We want our own heavy pull-action toggle clamp for people who build chamber doors and mould carriers. One half goes on the frame, the other on the door, and one swing of a handle draws the two together and locks them. Figure on 5,000 a year. The door can stand 40 mm off when the clamp first catches it. With 200 N near the end of the handle, the operator should get at least 5 kN of pull over the last 10 degrees. In running, the door then pushes that up to 15 kN. In an upset it can reach 30 kN, and the clamp must neither open nor stay bent. It has to stay locked by itself on a shaking machine.

The doors and frames are already drilled, so the mounting is fixed: both halves sit on one plane, with M10 cap screws into tapped holes. The frame has four on a 57.2 mm square. The door has four, 57.2 mm across the pull and 35 mm along it. Shut, the centres of the two patterns are 110 mm apart. Seals vary, so the fitter needs 10 mm of adjustment either way with an ordinary spanner, and it must keep its setting. Once it's shut, keep the line of pull within 35 mm of the mounting plane, or it pries at the screws.

Shut, it has to fit in 320 mm long, 90 mm wide and 95 mm high, and weigh no more than 2.5 kg without the mounting screws. Leave at least 50 mm under the grip for gloved fingers. It lives indoors, in oil mist, gets oiled now and then, and is opened and shut a few dozen times a shift.

## Design

**What the loads ask**

There are three load cases:
- Closing by hand: 5 kN of pull from 200 N.
- Running: 15 kN.
- Upset: 30 kN. I size every piece for 34.3 kN (3,500 kgf), which leaves 14% over.

The hand never has to make 15 kN. The door adds that after the clamp has locked.

**Three points and a crank**

The pull runs from a hook on the door to a trunnion in the handle, and the handle turns on a pivot fixed to the frame. Shut, the trunnion lies behind the pivot and slightly below the line through hook and pivot, so the pull presses the handle onto a stop.

| Choice | Taken | Alternative | Why it loses |
|---|---|---|---|
| Pulling link | U-bolt, two M12 legs | One M16 rod in the middle | The pull passes 1.6 mm from the pivot axis, so the rod would cut the pivot pin into two stubs |
| Crank | 38 mm | 30 mm | Catches the door only 32 mm off |
| | | 50 mm | About 5.1 kN from 200 N: no slack |
| Crossbar support | Saddle reaching into the bends | Narrow hook at mid-span | Even with rigid corners, 34.3 kN × 53 mm / 8 = 227 Nm, or 1,340 MPa in a 12 mm rod that yields at 940 |
| Pivot bearing | Hardened bush in the lug | Pin straight in the lug | At 286 MPa the wear would be in the base itself |

With a 38 mm crank the crossbar travels 58 mm as the handle opens 131°. It needs 13.5 mm of that to clear the hook's tip, so it catches a door 44 mm off.

Ten degrees before the stop, the pull acts 3.2 mm from the pivot. Friction at 0.1 on pin radii of 6 and 9.5 mm adds 1.55 mm. A hand 150 mm out then gains 150 / 4.75 = 32:1, or 6.3 kN from 200 N. A hand centred 120 mm out still gets 5.1 kN.

**Locking past centre**

The trunnion stops 2.2 mm below the line. The pull then acts 1.56 mm from the pivot on the closing side. At 5 kN, friction aside, that presses the heel onto its pad with 5,000 × 1.56 / 38 = 205 N; at 34.3 kN it is 1.4 kN on an 8 × 7 mm face, 25 MPa. The heel sits directly under the trunnion, so only short distances set the lock. An error of 0.2 mm there still leaves about 2 mm past centre.

**How low the pull can run**

The M10 heads sit in 4 mm recesses in 10 mm plates and end 16 mm above the mounting plane. The rear nuts pass over them, and their corners reach 10.4 mm below the leg's axis. With the trunnion at 27.7 mm they clear by 1 mm. The hook's seat is at 31 mm, the highest point of the pull when shut.

Tipping loads the latch plate's outer screws most: 34.3 kN × 31 mm, shared about the plate's edge, is about 11 kN each. In class 10.9, their preload is about 43 kN.

**The load path, piece by piece**

- **Legs:** 17.15 kN on 84.3 mm² of thread is 203 MPa.
- **Crossbar:** the saddle supports it out to 14.5 mm each side, so the leg's arm is 12 mm instead of 26.5.
- **Trunnion:** 34.3 kN on 18.94 × 24 mm is 75 MPa, low enough to run directly in the handle's bore. Bending at mid-length is about 350 Nm if the bore loads evenly, or 530 MPa.
- **Pivot pin:** 12 mm in double shear, 152 MPa. It is pressed into both cheeks and turns in the bush.
- **Lug:** 10 mm thick. At pad level, 34.3 kN × 16 mm on a section 37.6 mm long gives 233 MPa.
- **Hook:** 5 mm below the pull the stem is 25 × 15 mm, which gives about 180 MPa.

**Keeping the adjustment**

Each leg has a nut on both sides of the trunnion, and the pair squeezes its flats. The thread is 62 mm long. Thin 6 mm nuts leave 14.7 mm to lengthen and 21 mm to shorten. A full 10.8 mm nut would leave just under 10 mm to lengthen. A thin class 05 nut has a proof load of 42 kN against 17.15 kN.

**Making 5,000 a year**

The throat is an undercut seen from above, so forging would leave it to be milled. Milling the latch plate from a block would turn about two thirds of it into chips. Investment casting forms throat, lug and grip close to size, and only the working faces and holes are cut.

| Piece | Material | Process | What it asks of the shape |
|---|---|---|---|
| Base | 42CrMo4 | Investment cast, milled, hardened, bore ground, blackened | Rounded lug root, stock on underside, lug and pad |
| Latch plate | 42CrMo4 | Investment cast, faced, drilled, hardened, blackened | Throat open sideways to the wax die; chill on the crest, as the head is thicker than its neck |
| Handle | 42CrMo4 | Investment cast, slot, heel and bores cut in one set-up, hardened, bores ground, blackened | Recesses open to the die's pull; solid bridge behind the slot for the gate |
| Trunnion | 42CrMo4 | Turned, milled, hardened, journal ground, ends zinc plated | Rounded roots at the flats |
| U-bolt | 42CrMo4, class 10.9 | Rod threaded, bent, hardened, zinc plated | One bend radius, threads far from the bends |
| Pivot pin | 100Cr6 | Bought, ISO 8734 12 m6 × 28 | Lead-in on the cheek bores |
| Pivot bush | Spring steel | Bought, DIN 1498 12 × 16 × 10 | Lead-in on the lug bore |
| Four nuts | Steel, zinc plated | Bought, ISO 4035 M12 | Room for an 18 mm spanner |

The trunnion and U-bolt stay near 37 HRC and are baked after plating, because harder steel risks hydrogen cracking.

**Order of assembly**

1. Press the bush into the lug, slit to the unloaded rear, and grease it.
2. Set the fork over the lug, shim it and press in the pin.
3. Slide the greased trunnion through the handle.
4. Run one nut onto each leg, pass the legs through the trunnion and fit the rear nuts.
5. Square the crossbar and check the lock against a latch plate.

**Check against the brief**

| Target | Verdict |
|---|---|
| Catch a door 40 mm off | Met: 44 mm |
| 5 kN from 200 N, last 10° | Met by calculation: 6.3 kN at 150 mm |
| 15 kN running | Strength met by calculation: 1,020 × 15 / 34.3 = 446 MPa at the lug bore against 1,120 at yield; thread life is open (below) |
| 30 kN, no opening or lasting bend | To be tested, and the mounting can slip unless the plates are seated against their screws, as the fitting instructions require (below) |
| Stays locked when shaken | To be tested; 205 N on the stop at 5 kN |
| Adjustment ±10 mm, keeps its setting | Range met: 14.7 mm longer, 21 mm shorter; holding under shaking to be tested |
| Hole patterns, 110 mm centres | Met: 110.3 mm, taken up by the adjustment |
| Pull within 35 mm | Met: 31 mm at most |
| 320 × 90 × 95 mm | Met: 290 × 79.5 × 86 mm |
| 2.5 kg | Met: 2.03 kg |
| 50 mm under the grip | Met: 62 mm at the lowest point |
| Indoors, oil mist | Met only while the blackened pieces are kept oiled |
| Dozens of closings a shift | To be tested |

Weak spots, not signed off while a sum or test is open:
- **Mounting slip:** the four screws grip by friction up to 4 × 43 kN × 0.15 = 26 kN. That covers running, but at 30 kN a plate can creep within its 0.5 mm hole clearance and lose some pull. The fitting instructions packed with every clamp therefore have the fitter push the two plates toward each other, hard against their screws, before tightening; the screws then stop the creep and carry what friction can't: 30 - 26 = 4 kN, or 30 - 17 = 13 kN where oil cuts the 0.15 to 0.1.
- **Crossbar stress:** I estimate 800 MPa at 34.3 kN against 940 at yield. Legs 0.5 mm too far apart would use up that margin, so their spacing is gauged.
- **Lug bore:** I estimate a peak of about 1,020 MPa at 34.3 kN against 1,120 at yield, still to be tested.
- **Matching hook:** the rating holds only with this latch plate. A plain hook bends the U-bolt well below it.
- **Thread fatigue:** at 15 kN every closing swings the thread by 89 MPa, close to what an M12 thread endures, and that leaves out the bending the legs take from the crossbar. The two must be added up before release; if they exceed what the thread endures, the legs must get thicker. Its life is then to be tested.
- **Opening:** the handle has no opening stop of its own. It comes to rest on the hook, or on the base's edge when the door is away.

design.py (build123d, millimetres) builds the pieces and their assembly, and ends with product, the parts list, where each made piece names the folder of its shop programs. Its other words: bodies: what moves as one, the first standing still; joins: how the copies of a body hold; joints: a tree, each at 0 in the pose drawn; holds_by: the pair that keeps a setting, or hand, or load; stops: copies that meet at the end of a range; followers: pushed along until they touch; order: each copy with the way it comes from, and how far; show: about six seconds of the product at work; stands: false if it is held, hung or bolted down; mounted: what a wall, door or bench holds; yearly: how many are made in a year; spec: the ratings, loads, sizes and flows of such a product; tolerances: datums, sizes and fits that matter, by piece.

FILE: design.py
"""Heavy-duty pull action latch toggle clamp, shut. It draws 58 mm, with 32:1 at the grip 10 degrees from its stop.

The holding capacity of 34.3 kN bears on the two ends of the hook's saddle, where it beds in by under 0.01 mm, and bends the
U-bolt to 800 MPa of tension, against the 940 at which class 10.9 yields. Working load: half of it.
"""
from math import asin, atan2, degrees, hypot, radians, sin, sqrt, tan

from build123d import *


# Mounting plates: four recessed holes each, for ISO 4762 M10 screws of class 10.9, which grip 26 kN; the nuts clear the heads by 1 mm
PLATE_W, PLATE_T, PLATE_R = 79.5, 10, 5
BASE_L, LATCH_L, LATCH_X = 85, 55, -110.3
HOLE_PITCH, LATCH_PITCH = 57.2, 35
HOLE_D, RECESS_D, RECESS_DEPTH = 10.5, 17, 4
EDGE_R, ROOT_R = 1, 3
LEAD_IN = 0.5  # chamfer under the screw heads and where bush and pin are pressed in

# Toggle: the trunnion rests 2.2 mm below the line through hook seat and pivot, so the pull keeps the handle on its pad
PIVOT_X, PIVOT_Z = -17, 30.2
CRANK, DROP = 38, 2.5
OPENING = 131.1  # the handle's back then lies on the hook; with the door away it goes on to the base's edge at about 142
SWING = 153.5  # the U-bolt's crossbar then lies on the handle's tip

# Base
LUG_R, LUG_W = 15, 10
LUG_LEAN = 22  # of the lug's back and the end of the fork's slot
PAD_END = 30  # milled stop pad under the handle's heel

# Pivot: an ISO 8734 dowel of 58 HRC, pressed into both cheeks, turns in a greased DIN 1498 bush of hardened spring steel
PIN_D, PIN_L, PIN_CHAMFER = 12, 28, 1.2
CHEEK_BORE = PIN_D - 0.02  # ground H6, 0.016 to 0.038 tight on the m6 dowel
LUG_BORE, BUSH_BORE = 16, PIN_D + 0.08  # the bush as fitted
BUSH_SLIT = 1  # on the unloaded side: it stores grease and takes oil from either end

# Handle, from the pivot; arcs are (radius, degrees)
HEAD_W, GRIP_W, EYE_R = 24, 12, 12.5
NOSE_ANGLE, BACK_ARCS, TIP_ARC = 160, [(57, 45.7), (210, 40.7)], (7.5, 179)
BELLY_R, BELLY_TO_FIN, BELLY_TO_HEAD = 178, 30.7, 50
FIN_X, FIN_Z, FIN_R = 61.5, 7.5, 8
FLANK_X, FLANK_LEAN, FLANK_R = 32.5, 27, 13
RIM, PANEL_DEPTH, PANEL_R = 3.7, 3, 1.5
SLOT_W, SLOT_END = LUG_W + 0.3, 17.5
HEEL_L, HEEL_W, HEEL_H = 8, 7, 1  # stop face under the trunnion, milled with the bores

# Hook, from the middle of the latch plate
HOOK_W, HOOK_H, HOOK_LEAN = 25, 48, 13.5
HOOK_TIP, HOOK_HEEL, BLOCK_FRONT = -10, 20, -21
HOOK_EDGE_R, HOOK_NOSE_R, HOOK_CREST_R = 4, 4.5, 6
SEAT_X, SEAT_Z, THROAT = -2.5, 31, 13
SADDLE_L, SADDLE_W, SADDLE_H, SADDLE_TOP = 13, 30, 12.5, 3.5  # it bears inside the U-bolt's bends and centres it
SADDLE_R, SADDLE_ROOT_R, SADDLE_LIP_R = 3, 1.5, 0.8

# Trunnion: shut, the hook's saddle centres it by the U-bolt; unhooked, it floats, captive between the nuts on either side
TRUNNION_BORE, TRUNNION_L, JOURNAL_L, FLATS, CHAMFER = 19, 78, 28, 13, 1
JOURNAL_D = TRUNNION_BORE - 0.06  # ground h7 in H7, unplated and greased: 0.06 to 0.1 of play
TRUNNION_D = TRUNNION_BORE - 0.2  # the plated ends pass through the bore
SHOULDER_R = 1.5  # a sharp root at the flats would crack in the quench
CROSS_D = 12.5  # clearance for M12 within the width of the flats

# U-bolt, threaded ISO 261 M12 x 1.75, and ISO 4035 thin nuts of class 05: each rear nut carries 17.2 kN of its 42 kN proof load
ROD_D, THREAD_PITCH, THREAD_L = 12, 1.75, 62
LEG_PITCH, LEG_L = 53, 162
BEND_R = 15
NUT_AF, NUT_H = 18, 6

TRUNNION_X, TRUNNION_Z = PIVOT_X + CRANK, PIVOT_Z - DROP
PAD_Z = TRUNNION_Z - EYE_R - HEEL_H
BAR_X = LATCH_X + SEAT_X
REACH = hypot(TRUNNION_X - BAR_X, SEAT_Z - TRUNNION_Z)
CRANK_DIP = degrees(atan2(DROP, CRANK))
LEG_DIP = degrees(asin((SEAT_Z - TRUNNION_Z) / REACH))
LEG_WAY = Vector(1, 0, 0).rotate(Axis.Y, LEG_DIP)


def corners(sketch, *points):
    return [sketch.vertices().sort_by_distance(point)[0] for point in points]


def mounting_holes(pitch):
    return [(x * pitch / 2, y * HOLE_PITCH / 2) for x, y in ((-1, -1), (1, -1), (1, 1), (-1, 1))]


def plate(length):
    with BuildPart() as part:
        with BuildSketch():
            RectangleRounded(length, PLATE_W, PLATE_R)
        extrude(amount=PLATE_T)
        fillet(part.edges().group_by(Axis.Z)[-1], EDGE_R)
    return part.part


def drilled(body, pitch):
    with BuildPart() as part:
        add(body)
        with Locations(mounting_holes(pitch)):
            with Locations((0, 0, PLATE_T)):
                CounterBoreHole(HOLE_D / 2, RECESS_D / 2, RECESS_DEPTH)
            with Locations((0, 0, PLATE_T - RECESS_DEPTH)):
                CounterSinkHole(HOLE_D / 2, HOLE_D / 2 + LEAD_IN, counter_sink_angle=90)
    return part.part


def bent_rod(diameter):
    """The U-bolt's shape; a thicker rod keeps the same inside line."""
    more = (diameter - ROD_D) / 2
    y = LEG_PITCH / 2 + more
    with BuildPart() as part:
        with BuildLine():
            FilletPolyline((LEG_L, -y), (-more, -y), (-more, y), (LEG_L, y), radius=BEND_R + more)
        with BuildSketch(Plane.YZ.offset(LEG_L)), Locations((-y, 0)):
            Circle(diameter / 2)
        sweep()
    return part.part


def base_body(stock=0):
    """Plate, lug and stop pad, with so much stock on each side of the lug."""
    with BuildPart() as part:
        with BuildSketch(Plane.XZ) as lug:
            with BuildLine():
                crown = CenterArc((PIVOT_X, PIVOT_Z), LUG_R, LUG_LEAN, 180 - LUG_LEAN)
                foot = ((crown @ 0).X + ((crown @ 0).Y - PAD_Z) * tan(radians(LUG_LEAN)), PAD_Z)
                Polyline(crown @ 0, foot, (PAD_END, PAD_Z), (PAD_END, PLATE_T), (PIVOT_X - LUG_R, PLATE_T), crown @ 1)
            make_face()
            fillet(corners(lug, foot), ROOT_R)
        extrude(amount=LUG_W / 2 + stock, both=True)
        add(plate(BASE_L))
        top = part.faces().filter_by(Plane.XY).sort_by(Axis.Z)[1]
        fillet(top.inner_wires()[0].edges(), ROOT_R)
    return part.part


def make_base():
    with BuildPart() as part:
        add(drilled(base_body(), HOLE_PITCH))
        with Locations(Plane.XZ.offset(LUG_W / 2)), Locations((PIVOT_X, PIVOT_Z)):
            CounterSinkHole(LUG_BORE / 2, LUG_BORE / 2 + LEAD_IN, counter_sink_angle=90)
    return part.part


def latch_body():
    """Plate, block, hook and saddle; the throat opens away from the base."""
    floor, roof = SEAT_Z - THROAT / 2, SEAT_Z + THROAT / 2
    throat_x = SEAT_X - (THROAT - ROD_D) / 2
    nose = [(HOOK_TIP, roof), (HOOK_TIP, HOOK_H)]
    groove = Pos(SEAT_X, 0, SEAT_Z) * bent_rod(THROAT)
    crest = (HOOK_HEEL - (HOOK_H - PLATE_T) * tan(radians(HOOK_LEAN)), HOOK_H)
    with BuildPart() as part:
        with BuildSketch(Plane.XZ) as hook:
            with BuildLine():
                seat = CenterArc((throat_x, SEAT_Z), THROAT / 2, -90, 180)
                Polyline(seat @ 1, *nose, crest, (HOOK_HEEL, PLATE_T), (BLOCK_FRONT, PLATE_T), (BLOCK_FRONT, floor), seat @ 0)
            make_face()
            fillet(corners(hook, *nose, (BLOCK_FRONT, floor)), HOOK_NOSE_R)
            fillet(corners(hook, crest), HOOK_CREST_R)
        extrude(amount=HOOK_W / 2, both=True)
        fillet(part.faces().filter_by(Plane.XZ).edges().filter_by_position(Axis.Z, PLATE_T + 1, HOOK_H), HOOK_EDGE_R)
        add(plate(LATCH_L))
        top = part.faces().filter_by(Plane.XY).sort_by(Axis.Z)[1]
        fillet(top.inner_wires()[0].edges(), ROOT_R)

        # The saddle widens the seat, and is grooved to the U-bolt's shape
        with BuildPart() as saddle:
            with Locations((SEAT_X, 0, SEAT_Z + SADDLE_TOP)):
                Box(SADDLE_L, SADDLE_W, SADDLE_H, align=(Align.MIN, Align.CENTER, Align.MAX))
            fillet(saddle.edges(), SADDLE_R)
        fillet(part.edges(Select.NEW), SADDLE_ROOT_R)
        add(groove, mode=Mode.SUBTRACT)
        fillet(part.edges(Select.NEW).filter_by(lambda edge: abs(edge.center().Y) > HOOK_W / 2 - HOOK_EDGE_R + 0.1), SADDLE_LIP_R)
    return part.part


def make_latch_plate():
    return drilled(latch_body(), LATCH_PITCH)


def arch(belly_angle):
    """The handle's line round the nose, over the back, round the tip and so far along the belly."""
    with BuildLine() as line:
        arc = CenterArc((0, 0), EYE_R, 270 - CRANK_DIP, NOSE_ANGLE - 270 + CRANK_DIP)
        for radius, angle in (*BACK_ARCS, TIP_ARC, (BELLY_R, -belly_angle)):
            arc = JernArc(arc @ 1, arc % 1, radius, -angle)
    return line.wire()


def handle_body(stock=0):
    """Head, grip and fin, with so much stock on the heel."""
    back, grip = arch(BELLY_TO_FIN), arch(BELLY_TO_HEAD)
    flank = Plane((FLANK_X, 0, 0)).rotated((0, -FLANK_LEAN, 0))
    run_out = sqrt(FLANK_R**2 - (FLANK_R - (HEAD_W - GRIP_W) / 2) ** 2)
    with BuildPart() as part:
        with BuildSketch(Plane.XZ) as outline:
            with BuildLine():
                add(back)
                heel_end = degrees(asin((FIN_Z + DROP) / EYE_R))
                heel = CenterArc((CRANK, -DROP), EYE_R, -90 - CRANK_DIP, 90 + CRANK_DIP + heel_end)
                Line(back @ 0, heel @ 0)
                Polyline(heel @ 1, (FIN_X, FIN_Z), back @ 1)
            make_face()
            fillet(corners(outline, (FIN_X, FIN_Z)), FIN_R)
            fillet(corners(outline, heel @ 1, back @ 1), ROOT_R)
        extrude(amount=HEAD_W / 2, both=True)

        # Hollow flanks narrow the head to the grip and fin
        with BuildSketch(flank), Locations((run_out + back.length / 2, 0)), GridLocations(0, GRIP_W + 2 * FLANK_R, 1, 2):
            SlotCenterToCenter(back.length, 2 * FLANK_R)
        extrude(amount=back.length, both=True, mode=Mode.SUBTRACT)
        band = part.faces().filter_by(lambda face: abs(face.normal_at().Y) < 1e-6)
        fillet(band.edges().filter_by(Axis.Y, reverse=True), EDGE_R)

        # Sunk panels make the grip an I-section
        with BuildPart(mode=Mode.SUBTRACT) as panel:
            with BuildSketch(Plane.XZ.offset(GRIP_W / 2)):
                with BuildLine():
                    add(grip)
                    Line(grip @ 1, grip @ 0)
                make_face()
                offset(amount=-RIM)
            extrude(amount=-PANEL_DEPTH)
            fillet(panel.edges().group_by(Axis.Y)[-1], PANEL_R)
            with BuildSketch(Plane.XZ.offset(GRIP_W / 2)):  # a flange on the cutter rounds the panel's rim
                Circle(back.length)
            extrude(amount=PANEL_DEPTH)
            fillet(panel.faces().filter_by(Plane.XZ).sort_by(Axis.Y)[1].inner_wires()[0].edges(), EDGE_R)
            split(bisect_by=Plane(flank.origin, z_dir=flank.x_dir).offset(run_out))
            mirror(about=Plane.XZ)  # the far side's panel

        # Trunnion bosses and heel
        with BuildPart() as boss:
            with Locations(Plane.XZ), Locations((CRANK, -DROP)):
                Cylinder(EYE_R, HEAD_W)
            fillet(boss.edges().filter_by(GeomType.CIRCLE), EDGE_R)
        with Locations((CRANK, 0, -DROP - EYE_R)):
            Box(HEEL_L, HEEL_W, 2 * (HEEL_H + stock))
    return part.part


def make_handle():
    with BuildPart() as part:
        add(handle_body())
        with BuildSketch(Plane.YZ.rotated((0, -LUG_LEAN, 0)).offset(SLOT_END)):
            Rectangle(SLOT_W, 2 * CRANK)
        extrude(amount=-CRANK, mode=Mode.SUBTRACT)
        with Locations(Plane.XZ.offset(HEAD_W / 2)):
            CounterSinkHole(CHEEK_BORE / 2, CHEEK_BORE / 2 + LEAD_IN, counter_sink_angle=90)
            with Locations((CRANK, -DROP)):
                Hole(TRUNNION_BORE / 2)
    return part.part


def make_pivot_pin():
    with BuildPart() as part:
        Cylinder(PIN_D / 2, PIN_L)
        chamfer(part.edges().filter_by(GeomType.CIRCLE), PIN_CHAMFER)
    return part.part


def make_pivot_bush():
    with BuildPart() as part:
        with BuildSketch():
            Circle(LUG_BORE / 2)
            Circle(BUSH_BORE / 2, mode=Mode.SUBTRACT)
            Rectangle(LUG_BORE, BUSH_SLIT, align=(Align.MIN, Align.CENTER), mode=Mode.SUBTRACT)
        extrude(amount=LUG_W / 2, both=True)
    return part.part


def make_trunnion():
    with BuildPart() as part:
        Cylinder(TRUNNION_D / 2, TRUNNION_L, rotation=(90, 0, 0))
        chamfer(part.edges().filter_by(GeomType.CIRCLE), CHAMFER)
        Cylinder(JOURNAL_D / 2, JOURNAL_L, rotation=(90, 0, 0))
        # Flats for the nuts, from the journal to each end
        with BuildSketch(), GridLocations(FLATS + TRUNNION_D, JOURNAL_L + TRUNNION_L, 2, 2):
            RectangleRounded(TRUNNION_D, TRUNNION_L, SHOULDER_R)
        extrude(amount=TRUNNION_D, both=True, mode=Mode.SUBTRACT)
        with Locations(Plane.YZ), GridLocations(LEG_PITCH, 0, 2, 1):
            Hole(CROSS_D / 2)
    return part.part


def make_u_bolt():
    with BuildPart() as part:
        add(bent_rod(ROD_D))
        chamfer(part.edges().group_by(Axis.X)[-1], CHAMFER)
    return part.part


def make_nut():
    bore, flat = ROD_D / 2, NUT_AF / 2
    with BuildPart() as part:
        with BuildSketch():
            RegularPolygon(flat, 6, major_radius=False)
        extrude(amount=NUT_H)
        with BuildSketch(Plane.XZ):
            Polygon((bore, 0), (flat, 0), (flat + NUT_H / 2 / tan(radians(30)), NUT_H / 2), (flat, NUT_H), (bore, NUT_H), align=None)
        revolve(mode=Mode.INTERSECT)
    return part.part


def pose(handle, lift=0, seconds=0.4):
    """The handle opened so far, with the crossbar level with the hook's throat or lifted by an angle."""
    rise = PIVOT_Z - SEAT_Z + hypot(CRANK, DROP) * sin(radians(handle - CRANK_DIP))
    swing = handle - degrees(asin(rise / REACH)) - LEG_DIP + lift
    return {"move": {"handle": handle, "swing": round(swing, 2)}, "seconds": seconds, "steady": True}


if __name__ == "__main__":
    link = Location((TRUNNION_X, 0, TRUNNION_Z), (0, LEG_DIP, 0))
    seats = [link * Location((x * FLATS / 2, y * LEG_PITCH / 2, 0), (0, x * 90, 0)) for x in (-1, 1) for y in (-1, 1)]
    nut = make_nut()
    assembly = Compound(children=[
        Location((0, 0, 0)) * make_base(),  # Base-1
        Location((LATCH_X, 0, 0)) * make_latch_plate(),  # Latch plate-1
        Location((PIVOT_X, 0, PIVOT_Z)) * make_handle(),  # Handle-1
        Location((PIVOT_X, 0, PIVOT_Z), (90, 0, 0)) * make_pivot_pin(),  # Pivot pin-1
        Location((PIVOT_X, 0, PIVOT_Z), (90, 0, 0)) * make_pivot_bush(),  # Pivot bush-1
        link * make_trunnion(),  # Trunnion-1
        link * Location((-REACH, 0, 0)) * make_u_bolt(),  # U-bolt-1
        *[seat * nut for seat in seats],  # Nut
    ])

product = {
    "name": "Pull action latch toggle clamp",
    "yearly": 5000,
    "pieces": {
        "Base": {"folder": "base", "material": "alloy steel 42CrMo4", "finish": "blackened steel"},
        "Latch plate": {"folder": "latch_plate", "material": "alloy steel 42CrMo4", "finish": "blackened steel"},
        "Handle": {"folder": "handle", "material": "alloy steel 42CrMo4", "finish": "blackened steel"},
        "Pivot pin": {"bought": "ISO 8734 hardened dowel pin 12 m6 x 28, type A", "material": "bearing steel 100Cr6", "finish": "steel"},
        "Pivot bush": {"bought": "DIN 1498 hardened tension bush 12 x 16 x 10", "material": "spring steel", "finish": "blackened steel"},
        "Trunnion": {"folder": "trunnion", "material": "alloy steel 42CrMo4", "finish": "zinc steel"},
        "U-bolt": {"folder": "u_bolt", "material": "alloy steel 42CrMo4", "finish": "zinc steel",
                   "threads": [{"male": True, "d": ROD_D, "pitch": THREAD_PITCH, "from": [LEG_L, y, 0], "to": [LEG_L - THREAD_L, y, 0]}
                               for y in (-LEG_PITCH / 2, LEG_PITCH / 2)]},
        "Nut": {"bought": "ISO 4035 thin hexagon nut M12, class 05", "material": "steel", "finish": "zinc steel",
                "threads": [{"male": False, "d": ROD_D, "pitch": THREAD_PITCH, "from": [0, 0, 0], "to": [0, 0, NUT_H]}]},
    },
    "stands": False,
    "mounted": ["Base-1", "Latch plate-1"],
    "bodies": {
        "base": ["Base-1", "Pivot bush-1", "Latch plate-1"],
        "handle": ["Handle-1", "Pivot pin-1"],
        "link": ["Trunnion-1", "U-bolt-1", "Nut-1", "Nut-2", "Nut-3", "Nut-4"],
    },
    "joins": [["Pivot pin-1", "Handle-1", "press"], ["Pivot bush-1", "Base-1", "press"]],
    "joints": [
        {"name": "handle", "type": "hinge", "on": "base", "moves": "handle", "at": [PIVOT_X, 0, PIVOT_Z], "axis": [0, -1, 0],
         "range": [0, OPENING], "holds_by": "hand"},  # only on its way; shut, the pull past centre holds it on the pad
        {"name": "swing", "type": "hinge", "on": "handle", "moves": "link", "at": [TRUNNION_X, 0, TRUNNION_Z], "axis": [0, 1, 0],
         "range": [0, SWING], "holds_by": "hand"},  # only when unhooked; shut, the hook's throat holds it
    ],
    "followers": [{"joint": "swing", "between": ["U-bolt-1", "Latch plate-1"], "toward": -1}],
    "stops": [
        {"joint": "handle", "at": 0, "between": ["Handle-1", "Base-1"]},
        {"joint": "handle", "at": OPENING, "between": ["Handle-1", "Latch plate-1"]},
        {"joint": "swing", "at": SWING, "between": ["U-bolt-1", "Handle-1"]},
    ],
    "order": [
        {"put": ["Base-1", "Latch plate-1"]},
        {"put": ["Pivot bush-1"], "from": [0, -1, 0], "travel": 20},  # its bore, its slit and the lug's sides then get MoS2 grease
        {"put": ["Handle-1"], "from": [0, 0, 1], "travel": 50},
        {"put": ["Pivot pin-1"], "from": [0, -1, 0], "travel": 40},  # behind a pilot, to the press's stop, with the fork shimmed
        {"put": ["Trunnion-1"], "from": [0, -1, 0], "travel": 70},  # journal and bore get the same grease
        {"group": "bolt", "steps": [{"put": ["U-bolt-1"]}, {"put": ["Nut-1", "Nut-2"], "from": LEG_WAY, "travel": 50}]},
        {"put": ["@bolt"], "from": -LEG_WAY, "travel": 50},
        {"put": ["Nut-3", "Nut-4"], "from": LEG_WAY, "travel": 30},  # just snug; the installer turns them on for preload
    ],
    "show": [
        pose(0, seconds=0.02),
        *[pose(angle) for angle in (20, 40, 60, 80)],
        pose(115, lift=45, seconds=1),
        pose(90, lift=70, seconds=0.8),
        pose(80, seconds=1),
        *[pose(angle) for angle in (60, 40, 20, 0)],
    ],
    "tolerances": {
        "Handle": {"datums": [[CRANK / 2, HEAD_W / 2, 0], [0, (HEAD_W + SLOT_W) / 4, CHEEK_BORE / 2], [CRANK, 0, TRUNNION_BORE / 2 - DROP]],
                   "features": [{"at": [0, (HEAD_W + SLOT_W) / 4, 0], "size": "H6"}, {"at": [CRANK, 0, -DROP], "size": "H7"},
                                {"at": [CRANK, 0, PAD_Z - PIVOT_Z], "place": 0.1}]},
        "Base": {"datums": [[0, 0, 0]],
                 "features": [{"at": [PIVOT_X, 0, PIVOT_Z], "size": "H8"}, {"at": [TRUNNION_X, 0, PAD_Z], "place": 0.1}]},
        "Trunnion": {"features": [{"at": [0, 0, JOURNAL_D / 2], "size": "h7"}]},
    },
    "spec": {
        "size": [290, PLATE_W, 86],
        "grams": 2030,
        "mates": [["Base-1", f"holes {HOLE_PITCH}"], ["Latch plate-1", f"holes {HOLE_PITCH} x {LATCH_PITCH}"]],
        "loads": [
            {"on": "U-bolt-1", "newtons": 34300, "way": -LEG_WAY, "at": [BAR_X + ROD_D / 2, 0, SEAT_Z]},
            {"on": "Latch plate-1", "newtons": 34300, "way": LEG_WAY, "at": [BAR_X + ROD_D / 2, 0, SEAT_Z]},
            {"joint": "handle", "newtons": 380},
        ],
    },
}
